We rent equipment to restaurants, and they keep asking for a delivery robot that guests enjoy. I want a robot waitress: a figure on wheels, holding one tray in both hands, that carries food to a table and comes back on its own. Our customers' floors will have 30 mm magnetic guide tape and 125 kHz floor cards, so it has to read those. We'd build about 200 a year. It's a mid-priced product, not a showpiece.

It must carry 10 kg on a clear flat area of at least 500 x 250 mm, 650 to 850 mm above the floor so seated guests can reach it. Keep it under 750 mm wide and 1.5 m tall, and let it turn round inside a 1.4 m circle. With a full tray it should do at least 0.7 m/s, and run an 8-hour shift on one charge. Floors are dry, level tile, sometimes greasy, and up to 3 mm out of flat. No ramps or door sills.

Rental units get a hard life. Guests will lean on the tray: 200 N down on its front edge must not tip the robot over. It has to stop for people in its way, have an emergency stop that staff can hit, and let one person push it aside when it's stopped. Two people load it into a van, so stay under 60 kg. Our technicians work on site between lunch and dinner, so batteries, electronics and wheels must come out without taking the figure apart. Spills have to wipe off, and no cables may show.

## Design

**What the dining room asks**

I set the tray floor at 735 mm. Held in the hands, the tray has its middle 351 mm and its front edge 522 mm ahead of the body's axis. That overhang governs most of the design.

- Full tray: 98 N at 351 mm = 34 N m, all day.
- Lean: 200 N at 522 mm = 104 N m more.
- Driving 60 kg: rolling 589 N × 0.02 = 12 N, plus 60 kg × 0.8 m/s in 3 s = 16 N. Total 28 N.

**Layout: keeping an overhung tray upright**

I estimate 50 kg, centred 13 mm behind the axle and 271 mm up. The front castors touch the floor 154 mm ahead of the axle, the rear ones 202 mm behind. They stand about as far fore and aft as they can swivel inside the base.

| Choice | Option | At the brief's limits | Result |
|---|---|---|---|
| Drive axle | 170 mm behind the middle | tray corner sweeps 1.5 m | too wide |
| | under the body's axis | 1.2 m | chosen |
| Drive wheels | rigid, among four castors | a 3 mm dip can leave one hanging | no grip |
| | sprung, 8 mm each way | 77 N left on the wheel in that dip | chosen |
| Battery | lithium, about 3 kg | rear castors keep 11 N under a full tray | too light |
| | lead-acid, 12.6 kg, behind the axle | they keep 89 N | chosen |
| Lean | castors alone | rear ones lift at 86 N | fails |
| | 10 kg of ballast at the rear | 180 N, at 60 kg | fails |
| | two skids near the floor | about 270 N, castors trailing | chosen |
| Tray load | through the plastic figure | foot joint gapes by an estimated 2 mm | leaks, creeps |
| | steel and aluminium inside | mast's bend lowers the front edge 2 mm | chosen |

Rear castor load: (490 × 167 − 98 × 197 − 200 × 154) / 356 = 89 N, where 200 N is what the sprung wheels carry.

The skids hang 5 mm off the floor, 218 mm ahead of the axle, and catch the robot at about 4° while the castors trail. It then pivots on their front edges: (490 × 226 − 98 × 169) / 340 = 277 N, or about 270 N with some allowance.

**Drive and grip**

Each wheel has a bought 24 V, 25 W gear motor: 150 rpm, 1.47 N m rated, 2.9 peak. On a 106 mm wheel that gives 0.83 m/s and 2 × 1.47 / 0.053 = 55 N. The job needs 0.74 N m per wheel. The motor's shaft sits 15 mm below its middle, which keeps the 80 mm gearhead 28 mm off the floor.

Motor, bearings and wheel sit on a swing arm pivoted 85 mm ahead of the axle. The spring stands 157 mm from the pivot. Its rate is 2.25 N/mm, and it is squeezed 17 mm: 38 × 157 / 85 = 70 N at the wheel, plus about 30 N of drive weight. The load runs from about 40 N at full droop to 160 N at full bump.

Two 6002 bearings carry the stub axle. If a hump puts 300 N on one wheel, the outer bearing sees 300 × 41.5 / 15 = 830 N, against a static rating near 2.8 kN. An Oldham coupling, good for 4 N m, keeps wheel load out of the gearhead. Two dowels locate each pivot fork, so the wheels keep their toe after service.

**From tray to chassis**

Four rubber mounts join the tray to two 25 x 20 forearm rods, each through about 4 mm of the printed hand. Each rod meets a 25 mm square steel post, then a solid shoulder bar, then the 30 mm square mast. One M10 screw per arm, at 35 N m, clamps rod, post and bar with 17.5 kN. The joint stays shut to about 120 N m. A full tray asks 21 N m, and a central 200 N lean 73 N m.

The mast stands on a 4 mm deck, on four pillars over a 5 mm steel bottom plate. With tray and lean it bends with 135 N m: 72 MPa.

**A figure that carries only itself**

Skirt, torso, head and arms are large hollow shapes. At 200 a year, rotational moulding makes each in one piece without injection tools. Walls are nominally 3 mm but may vary from 2.2 to 3.8, so the joints use multi-grip rivet nuts, and steel sleeves in back-faced seats take the screws' preload. Collars at foot and waist centre the shells and dam spills.

The finished body is shimmed into place over the frame and bonded to four brackets with a 1 mm bed, which absorbs the mouldings' scatter.

| Pieces | Material | Process |
|---|---|---|
| Skirt, torso, head, arms | PA6 | rotationally moulded, painted |
| Base cover, bolero panels, tray | ABS | thermoformed, routed |
| Hands | ABS | printed |
| Hatch; ears | ABS | laser-cut; turned |
| Visor | smoked acrylic | formed, routed |
| Mat | coated fabric | laser-cut |
| Bottom plate, forks, swing arms, cradle, brackets | steel S235 | laser-cut, bent as needed, zinc plated |
| Mast; arm posts | steel tube, S235; S355 | sawn; mast welded to its laser-cut steel plates and painted, posts milled |
| Deck, electrics panel, sensor hangers | aluminium 5052 | laser-cut, hangers bent |
| Shoulder bar; forearm rods | aluminium 6061; 7075-T6 | sawn, milled |
| Hubs, bearing housings, skid posts | aluminium 6061 | turned |
| Pivot sleeves | steel S235 | turned, welded into the swing arms |
| Axles, pins, spacers | steel C45 | turned |
| Pillars | free-cutting steel | sawn, turned |
| Springs | spring steel | coiled |
| Treads | NBR | vulcanised onto the hubs |
| Circuit boards | FR4 | etched, assembled |

Castors, motors, batteries, sensors, screen and switches are bought.

**Power, stopping and leads**

Two 12 V, 22 Ah blocks hold 528 Wh. A mean 35 W for 8 h takes 280 Wh, so a worn pack still lasts the shift. The stop button on the back drops two relays in series, and a resistor then brakes the motors. There is no holding brake. The charger's plug blocks driving.

Sixteen Hall points read the tape from 25 mm up, on an aluminium hanger that leaves its field alone. The main and driver boards, with their plugs, relays and main fuse, face a hatch in the skirt's back. The eye board lies behind the visor. Leads climb the mast and run inside the arms. The motor leads have a loop that lets a drive down by 120 mm.

**Building and servicing**

1. Fit castors, skids, sensors, cradle and drives to the bottom plate.
2. Add deck, mast and electrics panel.
3. Join base cover, skirt, torso and head on the bench; lower and bond them.
4. Pass the shoulder bar through, bolt it, and glue on the bolero.
5. Raise the arms and bolt them from below; add tray and batteries.

Batteries lift out singly through the 200 x 270 hatch opening. For a wheel, the robot goes on blocks; one shoulder screw and four fork screws release the drive downward. Castors also unscrew from below.

**Check against the brief**

Five changes asked for here are not in the model below: front castors further forward, more sonars, a cover under the tray, a seal round the screen and tighter arm screws. All must be settled before its release.

- Payload 10 kg: met by the frame, 21 N m on arm joints that stay shut to 120. Sag and creep of the ABS tray have to be worked out.
- Flat area: met, 560 x 284 mm. Height: met, 735 mm.
- Width: met, 646 mm over the tray handles. Overall height: met, 1,290 mm. Turning circle: met, 1.2 m.
- Speed: met, 0.83 m/s at rated torque.
- 8 hours: met by calculation.
- 3 mm floor error: met; the wheels have 8 mm of travel and the skids 5 mm of clearance.
- Greasy tile: not shown. Starting asks for 28 / 200 = 0.14 of grip, and 14 / 77 = 0.18 on a wheel in a dip; the treads must be tried on grease, braking too.
- 200 N lean: about 270 N by calculation while the castors trail; to be tested. Missed after backing up, when they point forward: the skids catch at about 12° and hold (490 × 184 − 98 × 267) / 439 = 146 N. The front castors, and the base with them, must reach 100 mm further forward: (490 × 267 − 98 × 97 − 200 × 254) / 268 = 263 N before the rear ones lift. The skids then stand behind the front castors' contact, catch nothing and can go. A longer bottom plate and base cover, and the weight they add, have to be worked out. At a tray corner one arm takes about 141 N m. Its joint starts to gape at one edge, and the rod reaches about 200 MPa at its screw hole. The post carries 95 + 108 MPa. Aluminium 6061 and steel S235 yield not far above that, near 240 MPa, so the rods are 7075-T6 and the posts S355. Drawn up with 48 N m instead of 35, the joint would stay shut to about 165 N m; the bar's aluminium thread has to be checked for that.
- Under 60 kg: estimated at 50 kg without harness; to be weighed.
- Tape and card reading, the trip to a table and back, emergency stop, pushing aside: provided for; to be tested.
- Stopping for people: provided for ahead near the floor, to be tested; missed at tray height, at the sides and behind. Two more sonar heads must look ahead from under the tray's front edge, on a six-channel controller. Their mounts, leads that part when the tray comes off, and a range that still lets the robot reach a table have to be worked out. Nothing looks sideways or back, where the robot turns and reverses: it needs heads there too, with their channels.
- On-site service: met for batteries, wheels and the boards behind the hatch. The eye board is reached by cutting the visor's tape. On top of the bottom plate the loudspeaker would need the body off. It hangs under the plate instead, through a 63 mm hole, and unscrews from below once the card reader is off; its lead unplugs behind the hatch.
- Wiping clean: met by the painted shells and plastic tray, missed at the screen. That stands 1 mm off the back, unsealed, over an 89 mm hole; foam tape must close the gap. The scarf is coated fabric, like the mat; silk would have to come off for washing.
- Hidden cables: missed under the tray. The two dish sensors' leads run about 100 mm in the open there, where the tray hides them from above. A removable cover under the tray must hide them, and the new sonars' leads. Its shape round hands and plugs has to be worked out together with the sonars' mounts.
- Mid price at 200 a year: not costed; the buyer must name a target, and parts be quoted, before release.
- Hard rental life: open; wear of gear motors and castors has to be worked out, and repeated leans tested.

Weak spots: a lean above 86 N rocks the robot onto its skids, and dishes may slide, until the front castors are moved. The sonars look out 132 mm above the floor, while the tray reaches about 275 mm further forward, so routes must keep clear of table tops. Ramps and sills are out of bounds.

design.py (build123d, millimetres) builds the pieces and their assembly, and ends with product, the parts list, where each made piece names the folder of its shop programs. Its other words: bodies: what moves as one, the first standing still; joins: how the copies of a body hold; joints: a tree, each at 0 in the pose drawn; stops: copies that meet at the end of a range; rolls: how it runs on the floor; springs: their two ends; cables: drawn only; order: each copy with the way it comes from, and how far; show: about six seconds of the product at work; along: threaded on before the wire is fixed; carries: the load of its use; yearly: how many are made in a year; spec: the ratings, loads, sizes and flows of such a product; drives: what moves each axis; tools: tool points with their payload. Part 1 of 4:

FILE: design.py
"""Tape-guided waitress robot: hollow shells over a steel frame, two sprung drive wheels, four castors."""
import functools
import math

from build123d import *


# ---------------------------------------------------------------- outer sizes
# The robot faces -Y; its left hand is at +X.
SIDES = (1, -1)  # left, right
WALL = 3
EDGE_R = 6  # where their walls turn in to a flange
BOND = 0.2  # glue line under covers
# A moulded wall is 2.2 to 3.8 thick, so the rivet nuts are of the multi-grip kind: hole, head, its height, length, thread, thickest wall
RIVET_NUTS = {4: (6, 9, 1, 13, 4.5, 5), 5: (7, 10, 1, 14, 5.5, 5), 6: (9, 13, 1.5, 18, 7.5, 6)}
# Steel limiters take a flange screw's preload off the plastic: sleeve, flange, its thickness, the sleeve's length. Each lies in a seat
# that is back-faced through its hole until the wall is as thick as the sleeve is long, which the thinnest moulding still allows
LIMITERS, SEAT_PLAY = {5: (8, 12, 1, 2.2), 6: (9, 14, 1.5, 3)}, 0.5

CLEARANCE = 25  # floor to the rim of the base
BASE_W, BASE_L, BASE_R, BASE_WALL, BASE_DRAFT = 556, 500, 22, 3.5, 3
BASE_SHOULDER, BASE_TOP = 148, 225  # where the dome begins, and its flat top
DOME_W, DOME_L, DOME_R = 500, 454, 200  # that flat top, before the draft comes off
SONAR_PITCH, SONAR_Z, SONAR_HOLE, SONAR_BEZEL = 127, 132, 22, 27
SOCKET_X, SOCKET_Z, SOCKET_HOLE = -150, 128, 16.2  # GX16 charging socket in the rear wall

# Flanges: opening, the screws of the left half, their size. The screws stand close to the wall, so that a push goes from wall to wall:
# 50 N at the head opens the waist by 0.2 and the foot by 0.7 in damp nylon, less than their tapes are squeezed
FOOT_FLANGE = (344, [(53, 196), (151, 151), (196, 53), (196, -53), (151, -151), (53, -196)], 6)
WAIST_FLANGE = (130, [(31, 94), (90, 77), (129, 27), (126, -41), (88, -91), (29, -110)], 5)
NECK_FLANGE = (40, [(44, 44), (44, -44)], 5)
FOOT_Z, WAIST_Z, NECK_Z, NECK_R, FOOT_R = BASE_TOP + RIVET_NUTS[6][2], 690, 1008, 78, 14
FLANGE_GAP = RIVET_NUTS[5][2]  # each shell stands on the heads of its rivet nuts
# At foot and waist a collar round the lower opening centres the upper shell and dams spills; foam tape shuts the gap outside the screws
COLLAR_H, COLLAR_W, COLLAR_DRAFT, COLLAR_R, COLLAR_PLAY = 12, 9, 10, 3, 2
FOOT_SEAL = (424, 424, 170, 9, 2.3)  # width, length, corner radius; the tape's width and thickness
WAIST_SEAL = (5, 1.5)  # this tape runs along the flange's edge
# Rows of z, half width, depth in front, depth behind, fullness (2 is an ellipse)
WAIST = (148, 128, 112, 2.4, 0)
SKIRT_ROWS = [(230, 229, 230, 228, 2.6, 0), (307, 216, 210, 208, 2.55, 0), (384, 201, 190, 187, 2.5, 0), (461, 187, 171, 165, 2.5, 0),
              (538, 173, 154, 145, 2.45, 0), (615, 159, 139, 127, 2.4, 0), (692, *WAIST)]
NECK = (NECK_R, NECK_R, NECK_R, 2, 0)
TORSO_ROWS = [(690, *WAIST), (702, 148, 128, 114, 2.4, 0), (718, 148, 128, 120, 2.4, 0), (742, 150, 131, 128, 2.5, 0),
              (772, 157, 139, 131, 2.6, 14), (802, 165, 146, 132, 2.7, 42), (832, 169, 146, 132, 2.8, 54), (864, 169, 139, 132, 2.8, 37),
              (898, 168, 123, 131, 2.7, 14), (928, 160, 104, 114, 2.5, 2), (951, 128, 88, 94, 2.2, 0), (964, 85, 79, 80, 2, 0),
              (982, *NECK), (998, *NECK), (1012, *NECK)]
BUST_X, BUST_SPREAD = 72, 66
BACK_FLAT = 118  # the flat that takes the screen and the buttons
SCREEN_W, SCREEN_H, SCREEN_T, SCREEN_Z, SCREEN_HOLES = 176, 112, 18, 845, (160, 96)
BUTTON_X, BUTTON_Z, STOP_HOLE, POWER_HOLE = 45, 760, 22.3, 19.2  # 22 and 19 mm panel switches
HAND_HOLE, LOOM_HOLE = 89, 20  # behind the screen, to reach the loom's plugs; behind the eye board
# The hatch in the back of the skirt passes a battery upright, and all boards, plugs and fuses face it
HATCH_W, HATCH_H, HATCH_T, HATCH_R, HATCH_Y, HATCH_Z, HATCH_LEAN = 242, 312, 3, 30, 145, 404, 16
HATCH_OPENING, HATCH_HOLES, HATCH_SEAL = (200, 270, 20), (216, 250), (HATCH_W - 4, HATCH_H - 4, HATCH_R - 2, 6, 1.5)
# The shoulders are one rounded yoke, blended into the chest
YOKE_Z, YOKE_W, YOKE_D, YOKE_UP, YOKE_DOWN, YOKE_BLEND, BOLERO_WALL, BOLERO_SEAM = 850, 273, 80, 102, 80, 36, 2.5, 0.15
# Edge of a bolero panel as seen from the front: x, z, corner radius
BOLERO_FRONT = [(300, 1000, 0), (108, 1000, 0), (100, 957, 30), (60, 932, 60), (26, 864, 120), (24, 772, 34), (134, 772, 50), (176, 829, 30), (300, 859, 0)]
BOLERO_BACK_HALF = [(114, 928, 20), (114, 792, 14), (148, 792, 14), (176, 829, 30), (300, 859, 0), (300, 1000, 0), (108, 1000, 0), (100, 957, 30)]
BOLERO_BACK = BOLERO_BACK_HALF + [(-x, z, r) for x, z, r in BOLERO_BACK_HALF[::-1]]

ARM_X, ARM_TOP, ARM_R, FOREARM_Z, WRIST_Y, WRIST_R = 219, 868, 46, 697, -245, 26
# Rows of an arm: y and z of the inner line, y and z of the outer line, half width
ARM_ROWS = [*[(-ARM_R, z, ARM_R, z, ARM_R) for z in (ARM_TOP, 856, 840)], (-46, 800, 47, 790, 47), (-43, 768, 46, 738, 47),
            (-42, 746, 45, 683, 46), (-48, 736, 22, 651, 45), (-62, 734, -40, 651, 43), (-100, 731, -100, 656, 40),
            (-155, 726, -155, 665, 33), *[(y, FOREARM_Z + WRIST_R, y, FOREARM_Z - WRIST_R, WRIST_R) for y in (-205, -228, WRIST_Y)]]
TUBE, TUBE_WALL, TUBE_R = 25, 2, 3  # the arms' square posts and the shoulder bar
# A forearm rod is flat bar, as wide as the post; its tongue runs on in the two middle fingers
ROD_H, ROD_BACK, ROD_STEP, ROD_FRONT, TONGUE_T, ROD_PLAY = 20, 20, -345, -424, 8, 0.2
BAR_Z, BAR_BOLT_X, BAR_DOWEL_X = 890, 38, 22
BAR_HOLE, POST_HOLE, ACCESS_HOLE, ELBOW_HOLE, LEAD_HOLE = 64, 33, 20, 20, 14  # holes in the shells; a lead's plug passes the last
ARM_LEAD_Y, WRIST_LEAD_Y = -29, -222  # where the dish sensor's lead enters and leaves an arm
# Rows of a left hand from its wrist: y, half width, top, bottom
PALM_ROWS = [(0, 23, 23, -23), (-20, 25, 21, -22), (-45, 34, 17, -19), (-70, 41, 15, -16), (-95, 43, 15, -14), (-118, 42, 16, -13), (-130, 39, 17, -6)]
FINGERS, FINGER_R, FINGER_Z = [(-29, 44), (-10, 58), (10, 60), (29, 53)], 9, 7  # x and length; they lie level under the tray
THUMB = (26, -48, 30, 56)  # x, y, angle, length
PAD_Y, PAD_SEAT, PAD_D, PAD_H = (-262, -416), 14, 15, 20  # rubber mounts under the tray; their seat above the rod's axis

HEAD_Z, HEAD_R, HEAD_UP, HEAD_DOWN = 1157, 162, 133, 150  # widest level, radius there, crown and chin from it
TEMPLE_R, CHEEK_R, NAPE_R = 118, 138, 6
VISOR_W, VISOR_H, VISOR_R, VISOR_Z, VISOR_WALL, REBATE = 228, 134, 48, 1160, 2, 1  # the rebate is shallow
FACE_Y, FACE_POCKET, EYE_HOLES = -85, (164, 76, 20, 17), (136, 56)  # pocket behind the visor: floor, its sizes and taper, screws
EAR_D, EAR_H, EAR_Z, EAR_PEG, EAR_FLAT = 42, 5, 1147, 10, 2
# Rows of the scarf round the neck, from its knot: angle from +X, hem, top
SCARF_ROWS = [(-162, 964, 1008), (-140, 959, 1016), (-115, 952, 1019), (-90, 945, 1020), (-65, 938, 1020), (-43, 932, 1020), (-22, 922, 1020),
              (-5, 946, 1020), (20, 957, 1020), (55, 957, 1020), (90, 958, 1019), (125, 960, 1017), (160, 963, 1013), (197, 964, 1008)]
KNOT, KNOT_R, SCARF_TIGHT = (-100, -33, 979), 16, 978  # above SCARF_TIGHT it lies close on the neck
SCARF_TAIL = [(-102, 982, 6, 5), (-116, 988, 10, 6), (-135, 983, 16, 6), (-156, 971, 19, 5), (-177, 960, 14, 3), (-194, 953, 4, 1)]  # x, z, half sizes

TRAY_W, TRAY_L, TRAY_Y, TRAY_WALL, TRAY_RIM, TRAY_R = 618, 342, -351, 4.5, 25, 14  # its walls rise at 45 degrees
TRAY_Z = FOREARM_Z + PAD_SEAT + PAD_H + TRAY_WALL  # the floor that the dishes stand on
HANDLE_L, HANDLE_OUT, HANDLE_HOLE_L, RIM_R, HANDLE_R, HANDLE_CHAMFER = 150, 14, 104, 2, 1.5, 1  # rim and handle holes are rounded over
DISH_SENSOR_Y, DISH_SENSOR_UP, DISH_SENSOR_L, DISH_SENSOR_HOLES = 78, 9, 26, 34  # behind the tray's middle, above its floor
DISH_EAR, DISH_STUB, DISH_PLUG = (8, 2), (8, 12), (10, 6, 22, 16)  # the sensor's ears; its M8 plug: diameter, from and to under the sensor, nozzle
DISH_SEAL, DISH_SEAL_SQUEEZE = (3, 7, 1), 0.1  # rubber washers under its nuts keep spills from running down the screws
MAT_W, MAT_L, MAT_T, SCALLOPS, SCALLOP_R = 556, 282, 1.5, (18, 9), 21

# ---------------------------------------------------------------- inner sizes
PLATE_W, PLATE_L, PLATE_R, PLATE_Z, PLATE_T = 536, 480, 24, 100, 5  # bottom plate; PLATE_Z is its underside, the castors' height
PLATE_TOP = PLATE_Z + PLATE_T
CASTOR_X, CASTOR_Y, CASTOR_HOLES, CASTOR_PLATE_T, CASTOR_D, CASTOR_TRAIL = 198, 178, (61.5, 51.5), 2.5, 75, 24
WELD_NUTS = {6: (10, 5), 8: (14, 6.5)}  # DIN 928, on top of the plate, so that castors and drives are unscrewed from below alone
# Two skids hang just clear of the floor, inside the front rim. If a guest leans on the tray they catch the robot at 4 degrees;
# with a full tray it then bears 270 N on the tray's front rim, and 320 N with an empty one. That holds while the castors trail:
# after backing up they point forward, and a full tray bears only 146 N
SKID_X, SKID_Y, SKID_GAP, SKID_D, SKID_POST_L, SKID_THREAD, GLIDE_H, GLIDE_STUD = 127, -218, 5, 25, 77, 24, 12, 25
COVER_SCREWS, COVER_BRACKET_T, COVER_BRACKET_W, COVER_BRACKET_H, COVER_BOND = (500, 340), 3, 100, 38, 1
DECK_T, PILLAR_L, PILLAR_AF, PILLAR_STUD, PILLARS = 4, 86, 13, 16, (140, 156, 0, -30)
TOP_Z, TOP_DECK = PLATE_TOP + PILLAR_L, (100, -122, 58, 20)  # the deck's underside; half width, front, back, corner radius
DECK_TOP = TOP_Z + DECK_T
FRAME_SCREW = (-140, 100)  # bonds the frame to the battery's minus
BUSH_HOLE, FRONT_WAY, MOTOR_WAY = 20, (116, -128), (70, 20)  # where cables pass the bottom plate, and the deck on each side

WHEEL_D, WHEEL_W, HUB_D, TRACK, HUB_HOLES = 106, 32, 90, 484, (56, 6, 16)  # lightening holes: circle, number, size
RIM_GROOVE = (4, 2, 6)  # two grooves key the tread: width, depth, from each face
AXLE_Z, WHEEL_NOTCH = WHEEL_D / 2, (214, 42)
MOTOR_FACE, MOTOR_SQUARE, MOTOR_UP, MOTOR_BOLTS, MOTOR_BOSS = 148, 80, 15, 94, 34  # 80 mm frame gear motor; its middle lies above its shaft
GEARHEAD_L, CAN_D, CAN_L, ENCODER_D, ENCODER_L, SHAFT_D, SHAFT_L, SHAFT_FLAT = 50, 70, 72, 45, 18, 10, 25, 4
MOTOR_WINDOW = [(6, -36), (88, -36), (88, -56), (158, -56), (158, 50), (144, 50), (138, 44), (96, 44), (86, 36), (6, 36)]
SWING_T, SWING, PIVOT_X, PIVOT_Y = 5, 5.4, 160, -85  # the swing arm: plate, degrees each way, pivot
SLEEVE_D, SLEEVE_L, BUSH_D, BUSH_FLANGE_T, PIN_D, PIN_L = 22, 60, 16, 3, 10, 82
SLEEVE_COLLAR, SLEEVE_RELIEF = (28, 4), (21.4, 2)  # the collar lies on the swing arm, and holds the sleeve square while it is welded
FORK_T, FORK_W, FORK_H, FORK_TAPER, FORK_SCREWS = 4, 56, 62, (36, 14), (35, 40)
FORK_DOWEL, FORK_DOWEL_HOLE = (5, 10), 5.1  # two dowels set each fork, and so its wheel's toe, within 0.15 degrees
FORK_OUT = SLEEVE_L / 2 + BUSH_FLANGE_T + 0.3 + FORK_T
# Each wheel bears on the floor with 100 N: enough to grip, and too little to lift the rear castors under a full tray
SPRING_X, SPRING_Y, SPRING_D, SPRING_WIRE, SPRING_L, SPRING_FREE, SPRING_COILS = 196, 72, 22, 2, 45, 62, 9
LEDGE_W, LEDGE_END, GUIDE_L, BUMP_L, DROOP_T = 34, 211, 70, 30, 5  # the ledge that the spring stands on; guide screw and rubber stops
HOUSING_X, HOUSING_D, HOUSING_L, HOUSING_BORE, HOUSING_FLANGE, HOUSING_FLANGE_T, HOUSING_BOLTS = MOTOR_FACE + SWING_T, 42, 71, 27, 64, 6, 53
BEARING_BORE, BEARING_D, BEARING_W, BEARING_X, SPACER_D, SPACER_L = 15, 32, 9, 196, 19.5, 6  # 6002
HOUSING_SEAT, AXLE_SEAT = BEARING_D - 0.02, BEARING_BORE + 0.01  # N7 and k5
OUTER_BEARING_X = BEARING_X + BEARING_W + SPACER_L
HUB_X, CLIP_GROOVE = TRACK / 2 - WHEEL_W / 2, (33.7, 1.3)  # DIN 472
# An Oldham coupling takes up 0.5 of offset and half a degree between gearhead and axle, so that each runs in its own bearings
COUPLING_D, COUPLING_L, COUPLING_HUB_L, TENON, SET_SCREW_L = 25, 30, 10, (6, 4), 8
COUPLING_X = MOTOR_FACE + SHAFT_L - COUPLING_HUB_L
AXLE_X, AXLE_END = COUPLING_X + COUPLING_L - COUPLING_HUB_L, HUB_X + WHEEL_W - 0.5
KEY_W, KEY_L, KEY_DEPTH, KEY_X = 5, 20, 3, TRACK / 2 - 2  # DIN 6885

BATTERY, BATTERY_Y, BATTERY_Z, TERMINAL = (181, 77, 167), 142, 30, (76, 26)  # 12 V 22 Ah blocks, one on each side of BATTERY_Y
POLE_D, POLE_TOP, POLE_THREAD, BATTERY_FUSE, BATTERY_FUSE_X = 12, BATTERY[2] + 1, 10, (30, 14, 13), 32
# The cradle stays under the bottom plate, and has room for blocks that are 2 over size. They are lifted out through the hatch, one by one
CRADLE_T, CRADLE_W, CRADLE_IN, CRADLE_OUT, CRADLE_SCREW_X, CRADLE_SCREW_Y = 2, 150, 93, 120, 110, 55
LIP_IN, LIP_W, LIP_H, STRAP_W, STRAP_T = 80, 170, 32, 25, 1.2
HANGER_T, HANGER_W, HANGER_TOP, HANGER_H, HANGER_SCREWS, HANGER_Y = 2, 140, 30, 60, (18, 50, 48), (-212, -80)  # screws: back, sideways, down
SPEAKER_Y, SPEAKER_Z, SPEAKER_HOLES, SPEAKER_CUT = -148, PLATE_Z - 2, (53, 53), 63  # its frame, 2 thick, is screwed on from below

MAST, MAST_TOP, FOOT_W, FOOT_T, FOOT_SCREWS, MAST_VENT = 30, 920, 100, 5, 76, 10
HEAD_PLATE, BAR_L, GROOVE, DOWEL_D, DOWEL_L = (100, 60, 8), 476, (TUBE + 0.3, 3), 6, 16
ARM_SCREW, ARM_SCREW_L = 10, 220
MAST_BACK, MAST_Z = -TUBE / 2 - HEAD_PLATE[2], DECK_TOP + FOOT_T
MAST_Y = MAST_BACK - MAST / 2
POST_Z, POST_TOP = FOREARM_Z + ROD_H / 2 - GROOVE[1], BAR_Z - TUBE / 2 + GROOVE[1]  # a post stands between two grooves

# The electrics stand on one upright panel on the mast, clear of drips. Places on it are (u, v), as seen through the hatch: v is the height
PANEL_OUTLINE, LUG, LUG_SCREW_X, LUG_Z = (-115, 225, 115, 552, 10), (80, 20, 6), 30, (266, 448)
PANEL = Plane((0, MAST_BACK + LUG[2] + DECK_T, 0), (-1, 0, 0), (0, 1, 0))
PANEL_WAY, BOARD_T, STANDOFF_L = (88, 448), 1.6, 8
MAIN_BOARD, MAIN_HOLES, MAIN_V = (120, 100), (110, 90), 385
DRIVER_BOARD, DRIVER_HOLES, DRIVER_U, DRIVER_V = (50, 60), (40, 50), 82, 300
EYE_BOARD, EYE_SPACER = (150, 70), 20
# Plugs on the boards: x, y, series and poles. Each voltage has its series (VH the motor rail, Micro-Fit 24 V, XH 12 V, PH 5 V),
# and each lead its own number of poles; only the two dish sensors, which are wired alike, share one
MAIN_PLUGS = {"supply": (-42, 43, "MF2"), "relays": (-27, 43, "MF6"), "power": (-11, 43, "MF4"), "stop": (5, 43, "MF3"), "screen": (24, 43, "XH5"), "eyes": (41, 43, "XH2"),
              "right driver": (53, 28, "PH8"), "right encoder": (53, 11, "PH5"), "voice": (53, -7, "XH6"), "right dish": (53, -25, "XH3"),
              "left driver": (-53, 28, "PH6"), "left encoder": (-53, 11, "PH4"), "radio": (-53, -7, "PH7"), "left dish": (-53, -25, "XH3"),
              "tape": (-37, -43, "XH7"), "reader": (-14, -43, "XH8"), "sonar": (6, -43, "XH4"), "charger": (18, -43, "PH2")}
DRIVER_PLUGS = {"motor": (6, 23, "VH3"), "supply": (-8, 23, "VH2"), "signal": (6, -24, "PH6")}
EYE_PLUG = (0, -28, "XH2")
# Boxed modules: u, v, length, width, height; each has an ear at both ends of its length
SONAR_BOX, VOICE_BOX, RADIO_BOX = (0, 300, 90, 36, 20), (88, 390, 50, 40, 22), (-88, 390, 50, 30, 16)
# Keyed sockets for the two batteries and for the lead from the charging socket: u of each, v; flange, body, screws
BATTERY_SOCKET_U, INLET_U, SOCKET_V, SOCKET_FLANGE, SOCKET_BODY, SOCKET_SCREWS, PLUG_OUT = (-45, 45), 90, 242, (40, 16, 2), (19, 11.5, 12), 32, 20
EAR_OUT, RAIL_L, RAIL_V, RAIL_SCREW_X = 5, 160, 502, 72
RAIL_UNITS = {"fuse": (-57, 18, 58), "breaker": (-39, 18, 66), "line": (-22, 16, 62), "relay": (-6, 16, 62),
              "plus": (16, 28, 46), "minus": (44, 28, 46), "diode": (62, 8, 46)}  # x, width, height
RAIL_UNIT_L, RAIL_TERMINAL_Z = 80, 30
RESISTOR_U, RESISTOR_L, RESISTOR_H, RESISTOR_HOLES = 98, 49, 14.6, (18.3, 19.8)  # 25 W aluminium case, with two ears across its corners


# ---------------------------------------------------------------- sculpted surfaces
LOW, HIGH = (Align.CENTER, Align.CENTER, Align.MIN), (Align.CENTER, Align.CENTER, Align.MAX)


def steps(first, last, count):
    return [first + (last - first) * k / count for k in range(count + 1)]


def between(rows, s):
    """The sizes at s, from 0 at the first row to 1 at the last, on a smooth curve that follows the rows and runs on straight."""
    spans = len(rows) - 1
    k = math.floor(s * spans)
    t = s * spans - k

    def row(i):
        end = min(max(i, 0), spans - 1)
        return [a + (b - a) * (i - end) for a, b in zip(rows[end], rows[end + 1])]

    weights = ((1 - t) ** 3, 3 * t ** 3 - 6 * t * t + 4, -3 * t ** 3 + 3 * t * t + 3 * t + 1, t ** 3)
    return [sum(w * v for w, v in zip(weights, column)) / 6 for column in zip(*map(row, range(k - 1, k + 3)))]


def blend(a, b, reach):
    """The larger of a and b, rounded over where they are within reach of each other."""
    return max(a, b) + reach / 6 * (max(reach - abs(a - b), 0) / reach) ** 3


def trunk_point(rows, s, t):
    """Outside of the skirt or torso. s: up the rows; t: round from +X."""
    z, half, front, back, n, bust = between(rows, s)
    depth = back if math.sin(t) > 0 else front
    r = (abs(math.cos(t) / half) ** n + abs(math.sin(t) / depth) ** n) ** (-1 / n)
    x, y = r * math.cos(t), r * math.sin(t)
    if y < 0:
        y -= bust * (y / depth) ** 2 * sum(math.exp(-((x - side * BUST_X) / BUST_SPREAD) ** 2) for side in SIDES)
    return Vector(x, y, z)


skirt_point, torso_point = functools.partial(trunk_point, SKIRT_ROWS), functools.partial(trunk_point, TORSO_ROWS)


def lifted(point, s, t, lift):
    """So far outside the surface, along its normal."""
    h = 1e-4
    return point(s, t) + (point(s, t + h) - point(s, t - h)).cross(point(s + h, t) - point(s - h, t)).normalized() * lift


def bolero_point(s, t):
    """Inside of the bolero: it lies on the torso, and swells out to the yoke. It flares a little toward its side seam, for draft."""
    on = lifted(torso_point, s, t, BOND)
    ray = on - Vector(0, 0, YOKE_Z)
    u, reach = ray.normalized(), YOKE_W
    for _ in range(4):
        deep = (abs(u.Y) + 10 / reach) / YOKE_D
        high = abs(u.Z) / (YOKE_UP if u.Z > 0 else YOKE_DOWN)
        reach = (abs(u.X / YOKE_W) ** 3.6 + (deep ** 2.4 + high ** 2.4) ** 1.5) ** (-1 / 3.6)
    return on + u * (blend(ray.length, reach, YOKE_BLEND * (0.15 + 0.85 * u.X ** 4)) - ray.length + math.exp(-abs(on.Y) / 20))


def arm_point(s, t):
    """Outside of an arm. s: from the shoulder to the wrist; t: round from its inner line."""
    y0, z0, y1, z1, half = between(ARM_ROWS, s)
    return Vector(-half * math.sin(t), (y0 + y1 + (y0 - y1) * math.cos(t)) / 2, (z0 + z1 + (z0 - z1) * math.cos(t)) / 2)


def spread(point, count, first, last):
    """Places for sections at even steps along the surface: a loft through uneven ones bulges."""
    fine, run = steps(first, last, 150), [0]
    lines = [[point(s, t) for t in steps(-math.pi / 2, math.pi / 2, 8)] for s in fine]
    for a, b in zip(lines, lines[1:]):
        run.append(run[-1] + sum((q - p).length for p, q in zip(a, b)))
    out = []
    for goal in steps(0, run[-1], count):
        k = min(sum(r <= goal for r in run), len(run) - 1)
        out.append(fine[k - 1] + (fine[k] - fine[k - 1]) * (goal - run[k - 1]) / (run[k] - run[k - 1]))
    return out


def ring(spot, count):
    """A closed section through spot(t): four curves of count spans each."""
    h, quarters = 1e-3, [steps(k * math.pi / 4, (k + 2) * math.pi / 4, count) for k in (1, 3, 5, 7)]
    return Wire([Edge.make_spline([spot(t) for t in turns], [(spot(t + h) - spot(t - h)) / (2 * h) for t in (turns[0], turns[-1])],
                                  parameters=turns, scale=False) for turns in quarters])


def lofted(point, ends, sections, count, inside):
    """A body so far inside the surface, between two ends of (plane, radius): it rounds over into a flat face on each."""
    def place(plane, radius):
        low, high = 0, 1
        for _ in range(40):
            s = (low + high) / 2
            low, high = (s, high) if (plane.to_local_coords(point(s, 0)).Z > -radius) == (plane is ends[0][0]) else (low, s)
        return s

    def rounding(plane, s, share, t):
        on, out = point(s, t), lifted(point, s, t, 1) - point(s, t)
        radius = -plane.to_local_coords(on).Z / (1 - out.dot(plane.z_dir))
        angle = math.acos(out.dot(plane.z_dir))
        way = (out * math.sin(angle * (1 - share)) + plane.z_dir * math.sin(angle * share)) / math.sin(angle)
        return on - out * radius + way * (radius - inside)

    places = spread(point, sections, *(place(*end) for end in ends))
    faces = Shell.make_loft([ring(functools.partial(lifted, point, s, lift=-inside), count) for s in places]).faces()
    for (plane, _), s in zip(ends, (places[0], places[-1])):
        rings = [ring(functools.partial(rounding, plane, s, share), count) for share in steps(0, 1, 4)]
        faces += [*Shell.make_loft(rings).faces(), Face(rings[-1])]
    return Solid(Shell(faces))


def rounded_corners(corners):
    """Where each corner of (u, v, radius) begins and ends, and its radius: negative if the outline turns right."""
    out = []
    for before, (u, v, r), ahead in zip(corners[-1:] + corners[:-1], corners, corners[1:] + corners[:1]):
        at = Vector(u, v)
        a, b = (at - Vector(*before[:2])).normalized(), (Vector(*ahead[:2]) - at).normalized()
        turn = math.atan2(a.cross(b).Z, a.dot(b))
        reach = r * math.tan(abs(turn) / 2)
        out.append((at - a * reach, at + b * reach, math.copysign(r, turn)))
    return out


def rounded_outline(corners):
    """A face through corners of (u, v, radius)."""
    bends = rounded_corners(corners)
    with BuildSketch(mode=Mode.PRIVATE) as outline:
        with BuildLine():
            for (start, end, r), ahead in zip(bends, bends[1:] + bends[:1]):
                if r:
                    RadiusArc(start, end, -r)
                if (ahead[0] - end).length > 1e-6:
                    Line(end, ahead[0])
        make_face()
    face = outline.sketch_local.face()
    return face if face.normal_at().Z > 0 else -face


def grid(w, l, x=0, y=0):
    """The four corners of a hole pattern."""
    return [(x + i * w / 2, y + j * l / 2) for i in SIDES for j in SIDES]


def both_sides(spots):
    return [(side * x, *rest) for side in SIDES for x, *rest in spots]


def flange_screws(flange):
    return both_sides(flange[1])


def lower_opening(flange, z, collar=True):
    """The opening of a flange that faces up, as (plane, diameter)."""
    return Plane.XY.offset(z + COLLAR_H * collar), flange[0]


def upper_flange(flange, z, collar=True):
    """The opening and the rivet nuts' holes of the flange that stands on it."""
    opening, _, size = flange
    holes = [(0, 0, opening + 2 * (COLLAR_W + COLLAR_PLAY) * collar), *[(*at, RIVET_NUTS[size][0]) for at in flange_screws(flange)]]
    return [(Plane((x, y, z), (1, 0, 0), (0, 0, -1)), d) for x, y, d in holes]


def limiter_seats(flange, z):
    """The floors of the seats under a flange whose top is at z."""
    return [Plane((x, y, z - LIMITERS[flange[2]][3]), (1, 0, 0), (0, 0, -1)) for x, y in flange_screws(flange)]


def limiter_holes(flange, z):
    """Cutters for those seats and their holes."""
    sleeve, d, _, _ = LIMITERS[flange[2]]
    return [cutter for floor in limiter_seats(flange, z) for cutter in (*drills([(floor, sleeve)]), Solid.make_cylinder((d + SEAT_PLAY) / 2, WALL, floor))]


def with_collar(shell, flange, z, inside):
    """A shell's body with the collar on its flat top at z, so far inside its outer face."""
    root = flange[0] / 2 + COLLAR_W - inside * math.tan(math.radians(90 - COLLAR_DRAFT) / 2)
    with BuildPart() as body:
        add(shell)
        with Locations((0, 0, z - inside)):
            Cone(root, root - COLLAR_H * math.tan(math.radians(COLLAR_DRAFT)), COLLAR_H, align=LOW)
        fillet(body.edges().filter_by(GeomType.CIRCLE).sort_by(Axis.Z)[-2], COLLAR_R + inside)
        fillet(body.edges().filter_by(GeomType.CIRCLE).sort_by(Axis.Z)[-1], EDGE_R - inside)
    return body.part


def drill_reach(d):
    """How far a hole's cutter begins above its plane, and how far it goes: a large one meets more of a curved wall."""
    return (8, 20) if d < 50 else (12, 30)


def drills(holes):
    """Cutters for holes of (plane, diameter) through a shell."""
    return [Solid.make_cylinder(d / 2, depth, plane.offset(above - depth)) for plane, d in holes for above, depth in [drill_reach(d)]]


def pocket(plane, w, h, r, taper, lift):
    """A recess that widens from its floor on the plane, grown by lift."""
    with BuildPart() as recess:
        for z in (-lift, 80):
            grown = z * math.tan(math.radians(taper)) + lift / math.cos(math.radians(taper))
            with BuildSketch(plane.offset(z)):
                RectangleRounded(w + 2 * grown, h + 2 * grown, r + grown)
        loft(ruled=True)
        fillet(recess.faces().sort_by(Axis(plane.origin, plane.z_dir))[0].edges(), 2 + lift)
    return recess.part


# ---------------------------------------------------------------- base cover
def base_point(angle, corner, t, drop=0):
    """Outside of the base, at that angle from its shoulder (0) to its top (90), or drop below the shoulder; t: round a corner."""
    k, rise = 1 - math.cos(math.radians(angle)), (BASE_TOP - BASE_SHOULDER) * math.sin(math.radians(angle)) - drop
    draft = math.tan(math.radians(BASE_DRAFT)) * (BASE_SHOULDER - CLEARANCE + rise)
    w, l = ((full + (top - full) * k) / 2 - draft for full, top in ((BASE_W, DOME_W), (BASE_L, DOME_L)))
    r = BASE_R + (DOME_R - BASE_R) * k
    return Vector(corner[0] * (w - r + r * math.cos(t)), corner[1] * (l - r + r * math.sin(t)), BASE_SHOULDER + rise)


def base_ring(angle, lift, drop=0):
    """A section of the base, lifted along the normals."""
    h, arcs = 1e-4, []
    for corner in ((1, 1), (-1, 1), (-1, -1), (1, -1)):
        hand, spots = corner[0] * corner[1], []
        for t in steps(0, math.pi / 2, 8)[::hand]:
            out = (base_point(angle, corner, t + h) - base_point(angle, corner, t - h)).cross(
                base_point(angle + h, corner, t) - base_point(angle - h, corner, t)).normalized() * hand
            spots.append(base_point(angle, corner, t, drop) + Vector(out.X, out.Y, out.Z if angle else 0) * lift)
        arcs.append(Edge.make_spline(spots, [Vector(0, hand * corner[1]), Vector(-hand * corner[0], 0)][::hand]))
    return Wire([e for arc, ahead in zip(arcs, arcs[1:] + arcs[:1]) for e in (arc, Edge.make_line(arc @ 1, ahead @ 0))])


def base_body(lift, bottom):
    """The base as a solid, down to z = bottom: drafted walls under a dome, and the collar."""
    with BuildPart() as body:
        add(Solid.make_loft([base_ring(0, lift, BASE_SHOULDER - bottom), base_ring(0, lift)], ruled=True))
        add(Solid.make_loft([base_ring(angle, lift) for angle in steps(0, 90, 12)]))
    return with_collar(body.part, FOOT_FLANGE, BASE_TOP, -lift)


def base_wall(x, z, face):
    """The plane of the front (-1) or rear (1) wall's outside, with its origin at x and z."""
    lean = math.radians(BASE_DRAFT)
    return Plane((x, face * (BASE_L / 2 - (z - CLEARANCE) * math.tan(lean)), z), (-face, 0, 0), (0, face * math.cos(lean), math.sin(lean)))


SONARS = [base_wall((k - 1.5) * SONAR_PITCH, SONAR_Z, -1) for k in range(4)]
SOCKET = base_wall(SOCKET_X, SOCKET_Z, 1)
BASE_HOLES = [lower_opening(FOOT_FLANGE, BASE_TOP), *[(plane, SONAR_HOLE) for plane in SONARS], (SOCKET, SOCKET_HOLE)]
FOOT_SEATS = limiter_seats(FOOT_FLANGE, BASE_TOP)


def make_base_cover():
    with BuildPart() as cover:
        add(base_body(0, CLEARANCE))
        add(base_body(-BASE_WALL, CLEARANCE - 5), mode=Mode.SUBTRACT)
        add(drills(BASE_HOLES), mode=Mode.SUBTRACT)
        add(limiter_holes(FOOT_FLANGE, BASE_TOP), mode=Mode.SUBTRACT)
    return cover.part


# ---------------------------------------------------------------- skirt, torso, bolero, arms, hands
def on_plane(plane, spots):
    return [plane.shift_origin(plane.from_local_coords(at)) for at in spots]


HATCH = Plane((0, HATCH_Y, HATCH_Z), (-1, 0, 0), (0, math.cos(math.radians(HATCH_LEAN)), math.sin(math.radians(HATCH_LEAN))))
HATCH_SCREWS = [(side * HATCH_HOLES[0] / 2, k * HATCH_HOLES[1] / 2) for side in SIDES for k in (1, 0, -1)]
HATCH_NUTS = on_plane(HATCH, HATCH_SCREWS)
SKIRT_HOLES = [*upper_flange(FOOT_FLANGE, FOOT_Z), lower_opening(WAIST_FLANGE, WAIST_Z), *[(plane, RIVET_NUTS[4][0]) for plane in HATCH_NUTS]]
WAIST_SEATS = limiter_seats(WAIST_FLANGE, WAIST_Z)


@functools.cache
def skirt_body(inside):
    with BuildPart() as body:
        add(lofted(skirt_point, [(Plane((0, 0, FOOT_Z), z_dir=(0, 0, -1)), FOOT_R), (Plane.XY.offset(WAIST_Z), EDGE_R)], 4, 7, inside))
        add(pocket(HATCH, HATCH_W + 6, HATCH_H + 6, HATCH_R + 3, 20, inside), mode=Mode.SUBTRACT)
        fillet(body.edges(Select.NEW), EDGE_R - inside)
    return with_collar(body.part, WAIST_FLANGE, WAIST_Z, inside)


def make_skirt():
    with BuildPart() as skirt:
        add(skirt_body(0))
        add(skirt_body(WALL), mode=Mode.SUBTRACT)
        add(drills(SKIRT_HOLES), mode=Mode.SUBTRACT)
        add(limiter_holes(WAIST_FLANGE, WAIST_Z), mode=Mode.SUBTRACT)
        with BuildSketch(HATCH):
            RectangleRounded(*HATCH_OPENING)
        extrude(amount=2 * WALL, both=True, mode=Mode.SUBTRACT)
    return skirt.part


def make_hatch():
    with BuildPart() as hatch:
        with BuildSketch():
            RectangleRounded(HATCH_W, HATCH_H, HATCH_R)
            with Locations(*HATCH_SCREWS):
                Circle(4.5 / 2, mode=Mode.SUBTRACT)
        extrude(amount=HATCH_T)
    return hatch.part


def back_flat(x, z):
    return Plane((x, BACK_FLAT, z), (-1, 0, 0), (0, 1, 0))


SCREEN, STOP, POWER = back_flat(0, SCREEN_Z), back_flat(BUTTON_X, BUTTON_Z), back_flat(-BUTTON_X, BUTTON_Z)
SCREEN_NUTS = on_plane(SCREEN, grid(*SCREEN_HOLES))
TORSO_HOLES = [*upper_flange(WAIST_FLANGE, WAIST_Z + FLANGE_GAP), lower_opening(NECK_FLANGE, NECK_Z, collar=False),
               (SCREEN, HAND_HOLE), (STOP, STOP_HOLE), (POWER, POWER_HOLE), *[(plane, RIVET_NUTS[4][0]) for plane in SCREEN_NUTS],
               *[(back_flat(side * BAR_BOLT_X, BAR_Z), ACCESS_HOLE) for side in SIDES],
               *[(Plane((side * 165, 0, BAR_Z), z_dir=(side, 0, 0)), BAR_HOLE) for side in SIDES]]
NECK_SEATS = limiter_seats(NECK_FLANGE, NECK_Z)


@functools.cache
def torso_body(inside):
    with BuildPart() as body:
        add(lofted(torso_point, [(Plane((0, 0, WAIST_Z + FLANGE_GAP), z_dir=(0, 0, -1)), EDGE_R), (Plane.XY.offset(NECK_Z), EDGE_R)], 40, 16, inside))
        with Locations(SCREEN.offset(-inside)):
            Box(400, 400, 50, align=LOW, mode=Mode.SUBTRACT)
    return body.part


def make_torso():
    with BuildPart() as torso:
        add(torso_body(0))
        add(torso_body(WALL), mode=Mode.SUBTRACT)
        add(drills(TORSO_HOLES), mode=Mode.SUBTRACT)
        add(limiter_holes(NECK_FLANGE, NECK_Z), mode=Mode.SUBTRACT)
    return torso.part


def bolero_girth(face, s, lift, level):
    """A line over the front (-1) or the back (1) at s, from side seam to side seam; level: in one plane."""
    turns = [face * (t - 0.3 * math.sin(2 * t)) for t in steps(0.001, math.pi - 0.001, 64)]
    spots = [lifted(bolero_point, s, t, lift) for t in turns]
    for k in (0, -1):
        spots[k] = Vector(spots[k].X, face * BOLERO_SEAM / 2, spots[k].Z)
    if level:
        spots = [Vector(p.X, p.Y, torso_point(s, 0).Z) for p in spots]
    return Edge.make_spline(spots, parameters=steps(0, 1, len(spots) - 1))


BOLERO_PLACES = spread(bolero_point, 48, 0.16, 0.95)


@functools.cache
def bolero_panel(face):
    """The raised bolero covers the shoulder joints. Its panels are bonded to the torso and to each other, and the seam is filled before painting;
    the arms are bolted up into its sleeves from below. The mould could not draw it with the torso"""
    sections = []
    for s in BOLERO_PLACES:
        a, b = (bolero_girth(face, s, lift, s in (BOLERO_PLACES[0], BOLERO_PLACES[-1])) for lift in (BOLERO_WALL, 0))
        sections.append(Wire([a, Edge.make_line(a @ 1, b @ 1), b, Edge.make_line(b @ 0, a @ 0)]))
    with BuildPart() as panel:
        add(Solid.make_loft(sections))
        with BuildSketch(Plane.XZ):
            add(rounded_outline(BOLERO_FRONT if face < 0 else BOLERO_BACK))
        extrude(amount=250, both=True, mode=Mode.INTERSECT)
    return panel.part


def make_bolero_left():
    return bolero_panel(-1)


def make_bolero_right():
    with BuildPart() as panel:
        add(mirror(bolero_panel(-1), Plane.YZ, mode=Mode.PRIVATE))
    return panel.part


def make_bolero_back():
    return bolero_panel(1)


WRIST = Plane((0, WRIST_Y, FOREARM_Z), (1, 0, 0), (0, -1, 0))
ELBOW = Plane((0, 0, 656), (1, 0, 0), (0, 0, -1))  # under the post: the arm's screw goes in here
ARM_HOLES = [(Plane.XY.offset(ARM_TOP), POST_HOLE), (Plane((0, ARM_LEAD_Y, ARM_TOP)), LEAD_HOLE), (ELBOW, ELBOW_HOLE),
             (WRIST, POST_HOLE), (Plane((0, WRIST_LEAD_Y, FOREARM_Z + WRIST_R + 2)), LEAD_HOLE)]


@functools.cache
def arm_body(inside):
    with BuildPart() as body:
        add(lofted(arm_point, [(Plane.XY.offset(ARM_TOP), EDGE_R), (WRIST, EDGE_R)], 36, 4, inside))
    return body.part


def make_arm():
    with BuildPart() as arm:
        add(arm_body(0))
        add(arm_body(WALL), mode=Mode.SUBTRACT)
        add(drills(ARM_HOLES), mode=Mode.SUBTRACT)
    return arm.part


def finger(length):
    with BuildPart() as one:
        Cylinder(FINGER_R, length, align=LOW)
        fillet(one.edges().sort_by(Axis.Z)[-1], FINGER_R - 1)
    return one.part


def rod_side(play=0, beyond=0):
    """The side of a forearm rod as (y, z) from the post and the rod's axis, grown by the play, and so much longer."""
    top, under = ROD_H / 2 + play, ROD_H / 2 - TONGUE_T - play
    return [(ROD_BACK, top), (ROD_FRONT - beyond, top), (ROD_FRONT - beyond, under), (ROD_STEP - beyond, under), (ROD_STEP - beyond, -top), (ROD_BACK, -top)]


@functools.cache
def make_hand_left():
    """Palm up, from the middle of the wrist; it slips on the forearm rod."""
    with BuildPart() as hand:
        for y, half, top, bottom in PALM_ROWS:
            with BuildSketch(Plane.XZ.offset(-y)), Locations((0, (top + bottom) / 2)):
                RectangleRounded(2 * half, top - bottom, (top - bottom) / 2 - 1)
        loft()
        for x, length in FINGERS:
            add(finger(length + 10).moved(Location((x, PALM_ROWS[-1][0] + 10, FINGER_Z), (90, 0, 0))))
        x, y, angle, length = THUMB
        add(finger(length).moved(Location((x, y, 1), (90, angle, 0))))
        with BuildSketch(Plane.YZ), Locations((PALM_ROWS[-1][0] + 10, FINGER_Z)):  # the web between the middle fingers
            SlotOverall(2 * (FINGERS[1][1] + 8), 2 * FINGER_R - 2)
            Rectangle(200, 200, align=(Align.MIN, Align.CENTER), mode=Mode.SUBTRACT)
        extrude(amount=FINGERS[2][0], both=True)
        with BuildSketch(Plane.YZ), Locations((-WRIST_Y, 0)):
            Polygon(*rod_side(ROD_PLAY, 1), align=None)
        extrude(amount=TUBE / 2 + ROD_PLAY, both=True, mode=Mode.SUBTRACT)
        chamfer(hand.faces().sort_by(Axis.Y)[-1].inner_wires()[0].edges(), 1)
        with Locations(*[(0, y - WRIST_Y, PAD_SEAT) for y in PAD_Y]):
            Cylinder(PAD_D / 2 + 1.5, PAD_H, align=LOW, mode=Mode.SUBTRACT)
            Cylinder(4.6 / 2, PAD_SEAT, align=HIGH, mode=Mode.SUBTRACT)
    return hand.part


def make_hand_right():
    with BuildPart() as hand:
        add(mirror(make_hand_left(), Plane.YZ, mode=Mode.PRIVATE))
    return hand.part


# ---------------------------------------------------------------- head, scarf
def head_ball(inside):
    """The head on its stub of neck, so far inside its outer face: a three-centre oval above and another below."""
    def oval(side_r, height):
        crown = ((HEAD_R - side_r) ** 2 + height ** 2 - side_r ** 2) / (2 * (height - side_r))
        return crown, math.degrees(math.atan2(crown - height, HEAD_R - side_r))

    (crown, up), (chin, down) = oval(TEMPLE_R, HEAD_UP), oval(CHEEK_R, HEAD_DOWN)
    chin_z, bottom, edge_r = HEAD_Z - HEAD_DOWN + chin, NECK_Z + FLANGE_GAP, EDGE_R + 1
    nape = math.degrees(math.acos((NECK_R + NAPE_R) / (chin + NAPE_R)))
    nape_z = chin_z - (chin + NAPE_R) * math.sin(math.radians(nape))
    with BuildPart() as body:
        with BuildSketch(Plane.YZ):
            with BuildLine():
                top = CenterArc((0, HEAD_Z + HEAD_UP - crown), crown - inside, up, 90 - up)
                CenterArc((HEAD_R - TEMPLE_R, HEAD_Z), TEMPLE_R - inside, 0, up)
                CenterArc((HEAD_R - CHEEK_R, HEAD_Z), CHEEK_R - inside, -down, down)
                CenterArc((0, chin_z), chin - inside, -nape, nape - down)
                CenterArc((NECK_R + NAPE_R, nape_z), NAPE_R + inside, 180 - nape, nape)
                edge = CenterArc((NECK_R - edge_r, bottom + edge_r), edge_r - inside, -90, 90)
                Line((NECK_R - inside, nape_z), edge @ 1)
                Polyline(edge @ 0, (0, bottom + inside), top @ 1)
            make_face()
        revolve(axis=Axis.Z)
    return body.part


FACE = Plane((0, FACE_Y, VISOR_Z), (1, 0, 0), (0, -1, 0))
EYE_NUTS = on_plane(FACE, grid(*EYE_HOLES))
EAR_DOWN = math.asin((HEAD_Z - EAR_Z) / CHEEK_R)  # each ear lies on a flat, square to the cheek
EARS = [Plane((side * (HEAD_R - CHEEK_R), 0, HEAD_Z), z_dir=(side * math.cos(EAR_DOWN), 0, -math.sin(EAR_DOWN))).offset(CHEEK_R - EAR_FLAT) for side in SIDES]
HEAD_HOLES = [*upper_flange(NECK_FLANGE, NECK_Z + FLANGE_GAP, collar=False), *[(plane, RIVET_NUTS[4][0]) for plane in EYE_NUTS],
              (FACE, LOOM_HOLE), *[(plane, EAR_PEG + 0.2) for plane in EARS]]


@functools.cache
def head_body(inside):
    """The visor lies in a rebate, over a pocket for the eye board."""
    with BuildPart() as rebate:
        with BuildSketch(FACE):
            RectangleRounded(VISOR_W + 2.8 * inside, VISOR_H + 2.8 * inside, VISOR_R + 1.4 * inside)
        extrude(amount=HEAD_R)
        add(head_ball(REBATE + inside), mode=Mode.SUBTRACT)
        if inside:  # the melt rounds the step over
            fillet(rebate.edges().filter_by(GeomType.BSPLINE), inside + 1.1)
    with BuildPart() as body:
        add(head_ball(inside))
        add(rebate.part, mode=Mode.SUBTRACT)
        add(pocket(FACE, *FACE_POCKET, inside), mode=Mode.SUBTRACT)
        fillet(body.edges(Select.NEW), EDGE_R - inside)
        with Locations(*[plane.offset(-inside) for plane in EARS]):
            Cylinder(EAR_D, 10, align=LOW, mode=Mode.SUBTRACT)
    return body.part


def make_head():
    with BuildPart() as head:
        add(head_body(0))
        add(head_body(WALL), mode=Mode.SUBTRACT)
        add(drills(HEAD_HOLES), mode=Mode.SUBTRACT)
    return head.part


VISOR_SEAT = REBATE - BOND
VISOR_OUTLINE = (VISOR_W - 2 * BOND, VISOR_H - 2 * BOND, VISOR_R - BOND)


def make_visor():
    with BuildPart() as visor:
        add(head_ball(VISOR_SEAT - VISOR_WALL))
        add(head_ball(VISOR_SEAT), mode=Mode.SUBTRACT)
        with BuildSketch(FACE):
            RectangleRounded(*VISOR_OUTLINE)
        extrude(amount=HEAD_R, mode=Mode.INTERSECT)
    return visor.part


def scarf_section(angle, hem, top):
    """A cut through the scarf: it lies on neck and shoulders in three slanting folds."""
    t = math.radians(angle)
    way = Vector(math.cos(t), math.sin(t))
    line = []
    for s in steps(0.55, 1.1, 70):
        on = torso_point(s, t)
        if on.Z > hem - 6:
            over_bolero = min(max((SCARF_TIGHT - on.Z) / 16, 0), 1)
            p = on + (lifted(bolero_point, s, t, BOLERO_WALL + 0.6) - on) * over_bolero
            line.append((p.dot(way), p.Z))
    fine = [between(line, s) for s in steps(0, 1, 400)]
    ends = [min(range(401), key=lambda k: abs(fine[k][1] - z)) for z in (hem, top)]
    under, over = [], []
    for u in steps(0, 1, 18):
        r, z = fine[round(ends[0] + (ends[1] - ends[0]) * u)]
        fold = (6 + 6 * u + 3.5 * math.sin(6 * math.pi * u + 2 * t)) * math.sin(math.pi * u) ** 0.5 if 0 < u < 1 else 0
        for spots, by in ((under, 0), (over, fold)):
            spots.append(way * (r + by * (0.5 + 0.5 * u)) + Vector(0, 0, z + by * 0.85 * (1 - u)))
    return Wire([Edge.make_spline(spots, parameters=steps(0, 1, 18)) for spots in (under, over)])


def make_scarf():
    with BuildPart() as scarf:
        add(Solid.make_loft([scarf_section(*between(SCARF_ROWS, s)) for s in steps(0, 1, 28)]))
        with Locations(KNOT):
            Sphere(KNOT_R)
        for x, z, wide, thick in SCARF_TAIL:
            with BuildSketch(Plane.YZ.offset(x)), Locations((KNOT[1], z)):
                Ellipse(wide, thick)
        loft()
    return scarf.part


# ---------------------------------------------------------------- tray
TRAY_FLOOR_W, TRAY_FLOOR_L = (size - 2 * TRAY_RIM - TRAY_WALL for size in (TRAY_W, TRAY_L))
TRAY_WALLS = [Plane((side * TRAY_FLOOR_W / 2, 0, 0), (0, -side, 0), (-side, 0, 1)) for side in SIDES]  # the insides of its ends; +Y runs up them
DISH_SENSORS = [wall.shift_origin(wall.origin + Vector(side * DISH_SENSOR_UP, DISH_SENSOR_Y, DISH_SENSOR_UP)) for side, wall in zip(SIDES, TRAY_WALLS)]
DISH_SCREWS = [(side * DISH_SENSOR_HOLES / 2, 0) for side in SIDES]
TRAY_HOLES = [hole for seat in DISH_SENSORS for hole in ((seat, DISH_STUB[0] + 0.5), *[(plane, 3.4) for plane in on_plane(seat, DISH_SCREWS)])]
TRAY_SCREWS, TRAY_SINK = [(side * ARM_X, y - TRAY_Y) for side in SIDES for y in PAD_Y], 9
TRAY_HALF = [(TRAY_W / 2, -TRAY_L / 2, 24), (TRAY_W / 2, -HANDLE_L / 2, 30), (TRAY_W / 2 + HANDLE_OUT, -HANDLE_L / 4, 50),
             (TRAY_W / 2 + HANDLE_OUT, HANDLE_L / 4, 50), (TRAY_W / 2, HANDLE_L / 2, 30), (TRAY_W / 2, TRAY_L / 2, 24)]
TRAY_OUTLINE = TRAY_HALF + [(-u, -v, r) for u, v, r in TRAY_HALF]
# A handle hole is a kidney, hollow toward the floor for the fingers, and is cut square to the wall: along it, up it, radius
HANDLE_HALF = [(HANDLE_HOLE_L / 4, 7, 20), (HANDLE_HOLE_L / 2, 7, 8), (HANDLE_HOLE_L / 2, 30, 11), (HANDLE_HOLE_L / 4, 43, 40)]
HANDLE_HOLE = [(0, 17, 30), *HANDLE_HALF, *[(-u, v, r) for u, v, r in HANDLE_HALF[::-1]]]

def tray_body(lift, height):
    """The room in the tray up to that height above its floor, grown by lift."""
    with BuildPart() as body:
        for z in (-lift, height):
            grown = z + lift * math.sqrt(2)
            with BuildSketch(Plane.XY.offset(z)):
                RectangleRounded(TRAY_FLOOR_W + 2 * grown, TRAY_FLOOR_L + 2 * grown, TRAY_R - 6 + (grown + lift) * 0.4)
        loft(ruled=True)
        fillet(body.edges().group_by(Axis.Z)[0], 4 + lift)
    return body.part


@functools.cache
def tray_shell():
    """Trimmed to its outline, with the rim rounded over."""
    with BuildPart() as shell:
        add(tray_body(TRAY_WALL, 2 * TRAY_RIM))
        add(tray_body(0, 2 * TRAY_RIM + 2), mode=Mode.SUBTRACT)
        with BuildSketch():
            add(rounded_outline(TRAY_OUTLINE))
        extrude(amount=3 * TRAY_RIM, both=True, mode=Mode.INTERSECT)
        fillet(Wire.combine(shell.edges(Select.NEW)).sort_by(Axis.Z)[-1].edges(), RIM_R)
    return shell.part


def make_tray():
    with BuildPart() as tray:
        add(tray_shell())
        for wall in TRAY_WALLS:
            with BuildSketch(wall):
                add(rounded_outline(HANDLE_HOLE))
            extrude(amount=TRAY_WALL + 1, both=True, mode=Mode.SUBTRACT)
            under, *_, over = tray.edges(Select.NEW).group_by(Axis(wall.origin, wall.z_dir))
            fillet(over, HANDLE_R)
            chamfer(under, HANDLE_CHAMFER)
        add(drills(TRAY_HOLES), mode=Mode.SUBTRACT)
        with Locations(*TRAY_SCREWS):
            CounterSinkHole(4.5 / 2, TRAY_SINK / 2, counter_sink_angle=90)
    return tray.part


def mat_scallops():
    """Where the scallops of the mat's edge meet, anticlockwise."""
    x, y = MAT_W / 2 - 6, MAT_L / 2 - 6
    half = [(u, -y) for u in steps(-x, x, SCALLOPS[0])[:-1]] + [(x, v) for v in steps(-y, y, SCALLOPS[1])[:-1]]
    return half + [(-u, -v) for u, v in half]


def make_mat():
    spots = mat_scallops()
    with BuildPart() as mat:
        with BuildSketch():
            with BuildLine():
                for a, b in zip(spots, spots[1:] + spots[:1]):
                    RadiusArc(a, b, -SCALLOP_R)
            make_face()
        extrude(amount=MAT_T, dir=(0, 0, 1))
    return mat.part


# ---------------------------------------------------------------- plates and bent sheet
def rectangle(x0, y0, x1, y1, r):
    return [(x0, y0, r), (x1, y0, r), (x1, y1, r), (x0, y1, r)]


def module_ears(box, lengthwise):
    x, y, length, *_ = box
    return [(x + k * (length / 2 + EAR_OUT) * lengthwise[0], y + k * (length / 2 + EAR_OUT) * lengthwise[1]) for k in SIDES]


CASTORS = grid(2 * CASTOR_X, 2 * CASTOR_Y)
CASTOR_SCREWS = [at for castor in CASTORS for at in grid(*CASTOR_HOLES, *castor)]
FORK_BOLTS = both_sides(grid(*FORK_SCREWS, PIVOT_X, PIVOT_Y))
FORK_DOWELS = [(0, k * FORK_SCREWS[1] / 2) for k in SIDES]
PLATE_DOWELS = both_sides([(PIVOT_X + x, PIVOT_Y + y) for x, y in FORK_DOWELS])
SKIDS = both_sides([(SKID_X, SKID_Y)])
CRADLE_SCREWS = grid(2 * CRADLE_SCREW_X, 2 * CRADLE_SCREW_Y, 0, BATTERY_Y)
HANGER_BOLTS = [(side * HANGER_SCREWS[1], y + HANGER_SCREWS[0]) for y in HANGER_Y for side in SIDES]
SPEAKER_SCREWS = grid(*SPEAKER_HOLES, 0, SPEAKER_Y)
FOOT_BOLTS = grid(FOOT_SCREWS, FOOT_SCREWS, 0, MAST_Y)
DRIVERS = [(-side * DRIVER_U, DRIVER_V) for side in SIDES]
BOARD_SCREWS = [*grid(*MAIN_HOLES, 0, MAIN_V), *[at for driver in DRIVERS for at in grid(*DRIVER_HOLES, *driver)]]
RESISTOR_EARS = [(k * RESISTOR_HOLES[0] / 2, k * RESISTOR_HOLES[1] / 2) for k in SIDES]
PANEL_SOCKETS = [(u, SOCKET_V) for u in (*BATTERY_SOCKET_U, INLET_U)]
MODULE_SCREWS = [*module_ears(SONAR_BOX, (1, 0)), *module_ears(VOICE_BOX, (0, 1)), *module_ears(RADIO_BOX, (0, 1)),
                 *[(RESISTOR_U - y, RAIL_V + x) for x, y in RESISTOR_EARS], *[(u + k * SOCKET_SCREWS / 2, v) for u, v in PANEL_SOCKETS for k in SIDES]]
PANEL_SCREWS = both_sides([(LUG_SCREW_X, z) for z in LUG_Z])

# A flat piece: outline, windows, holes of (x, y, diameter) and threads of (x, y, size)
PLATE_HALF = [(PLATE_W / 2, -PLATE_L / 2, PLATE_R), (PLATE_W / 2, -WHEEL_NOTCH[1], 4), (WHEEL_NOTCH[0], -WHEEL_NOTCH[1], 4),
              (*WHEEL_NOTCH, 4), (PLATE_W / 2, WHEEL_NOTCH[1], 4), (PLATE_W / 2, PLATE_L / 2, PLATE_R)]
BATTERY_SIDE = [(STRAP_W / 2 + 3, LIP_IN + 5), (STRAP_W / 2 + 3, LIP_IN + CRADLE_T), (CRADLE_IN + CRADLE_T, LIP_IN + CRADLE_T)]  # with a notch for the strap
BATTERY_HALF = BATTERY_SIDE + [(x, -y) for x, y in BATTERY_SIDE[::-1]]
BOTTOM_PLATE = dict(
    outline=PLATE_HALF + [(-x, -y, r) for x, y, r in PLATE_HALF],
    windows=[*[[(side * x, y, 4) for x, y in MOTOR_WINDOW] for side in SIDES],
             [(side * x, BATTERY_Y + side * y, 1.5) for side in SIDES for x, y in BATTERY_HALF]],
    holes=[*[(*at, 9) for at in CASTOR_SCREWS + grid(*COVER_SCREWS)], *[(*at, 8.4) for at in grid(*PILLARS) + SKIDS],
           *both_sides([(SPRING_X, SPRING_Y, 6.2)]), (0, SPEAKER_Y, SPEAKER_CUT), (*FRONT_WAY, BUSH_HOLE)],
    threads=[*[(*at, 5) for at in [*FORK_BOLTS, *CRADLE_SCREWS, *HANGER_BOLTS, FRAME_SCREW]], *[(*at, 3) for at in SPEAKER_SCREWS]])
TOP_PLATE = dict(
    outline=rectangle(-TOP_DECK[0], TOP_DECK[1], TOP_DECK[0], *TOP_DECK[2:]), windows=[], threads=[],
    holes=[*[(*at, 8.4) for at in grid(*PILLARS)], *[(*at, 6.6) for at in FOOT_BOLTS], *both_sides([(*MOTOR_WAY, BUSH_HOLE)])])
ELECTRICS_PANEL = dict(
    outline=rectangle(*PANEL_OUTLINE),
    windows=[rectangle(u - w, v - h, u + w, v + h, 1) for u, v in PANEL_SOCKETS for w, h in [(SOCKET_BODY[0] / 2 + 0.3, SOCKET_BODY[1] / 2 + 0.3)]],
    holes=[*[(*at, 6.6) for at in PANEL_SCREWS], *both_sides([(*PANEL_WAY, BUSH_HOLE)])],
    threads=[*[(*at, 3) for at in BOARD_SCREWS + MODULE_SCREWS], *both_sides([(RAIL_SCREW_X, RAIL_V, 4)])])
MAST_FOOT = dict(outline=rectangle(-FOOT_W / 2, -FOOT_W / 2, FOOT_W / 2, FOOT_W / 2, 8), windows=[], threads=[],
                 holes=[(0, 0, MAST_VENT), *[(*at, 6.6) for at in grid(FOOT_SCREWS, FOOT_SCREWS)]])
MAST_HEAD = dict(outline=rectangle(-HEAD_PLATE[0] / 2, -HEAD_PLATE[1] / 2, HEAD_PLATE[0] / 2, HEAD_PLATE[1] / 2, 5), windows=[], holes=[],
                 threads=both_sides([(BAR_BOLT_X, 0, 8)]))
MAST_LUG = dict(outline=rectangle(-LUG[0] / 2, -LUG[1] / 2, LUG[0] / 2, LUG[1] / 2, 4), windows=[], holes=[], threads=both_sides([(LUG_SCREW_X, 0, 6)]))
DOWELS = both_sides([(BAR_DOWEL_X, 0)])


def flat_piece(thickness, outline, windows, holes, threads):
    with BuildPart() as piece:
        with BuildSketch():
            add(rounded_outline(outline))
            for window in windows:
                add(rounded_outline(window), mode=Mode.SUBTRACT)
            for x, y, d in holes + threads:
                with Locations((x, y)):
                    Circle(d / 2, mode=Mode.SUBTRACT)
        extrude(amount=thickness)
    return piece.part


def make_bottom_plate():
    """Reamed H7 from below for the dowels of the pivot forks."""
    with BuildPart() as plate:
        add(flat_piece(PLATE_T, **BOTTOM_PLATE))
        with Locations(*[Plane((x, y, 0), z_dir=(0, 0, -1)) for x, y in PLATE_DOWELS]):
            CounterSinkHole(FORK_DOWEL[0] / 2, FORK_DOWEL[0] / 2 + LEAD_IN, counter_sink_angle=90)
    return plate.part


def make_electrics_panel():
    return flat_piece(DECK_T, **ELECTRICS_PANEL)


def make_top_deck():
    return flat_piece(DECK_T, **TOP_PLATE)


def make_mast_foot():
    return flat_piece(FOOT_T, **MAST_FOOT)
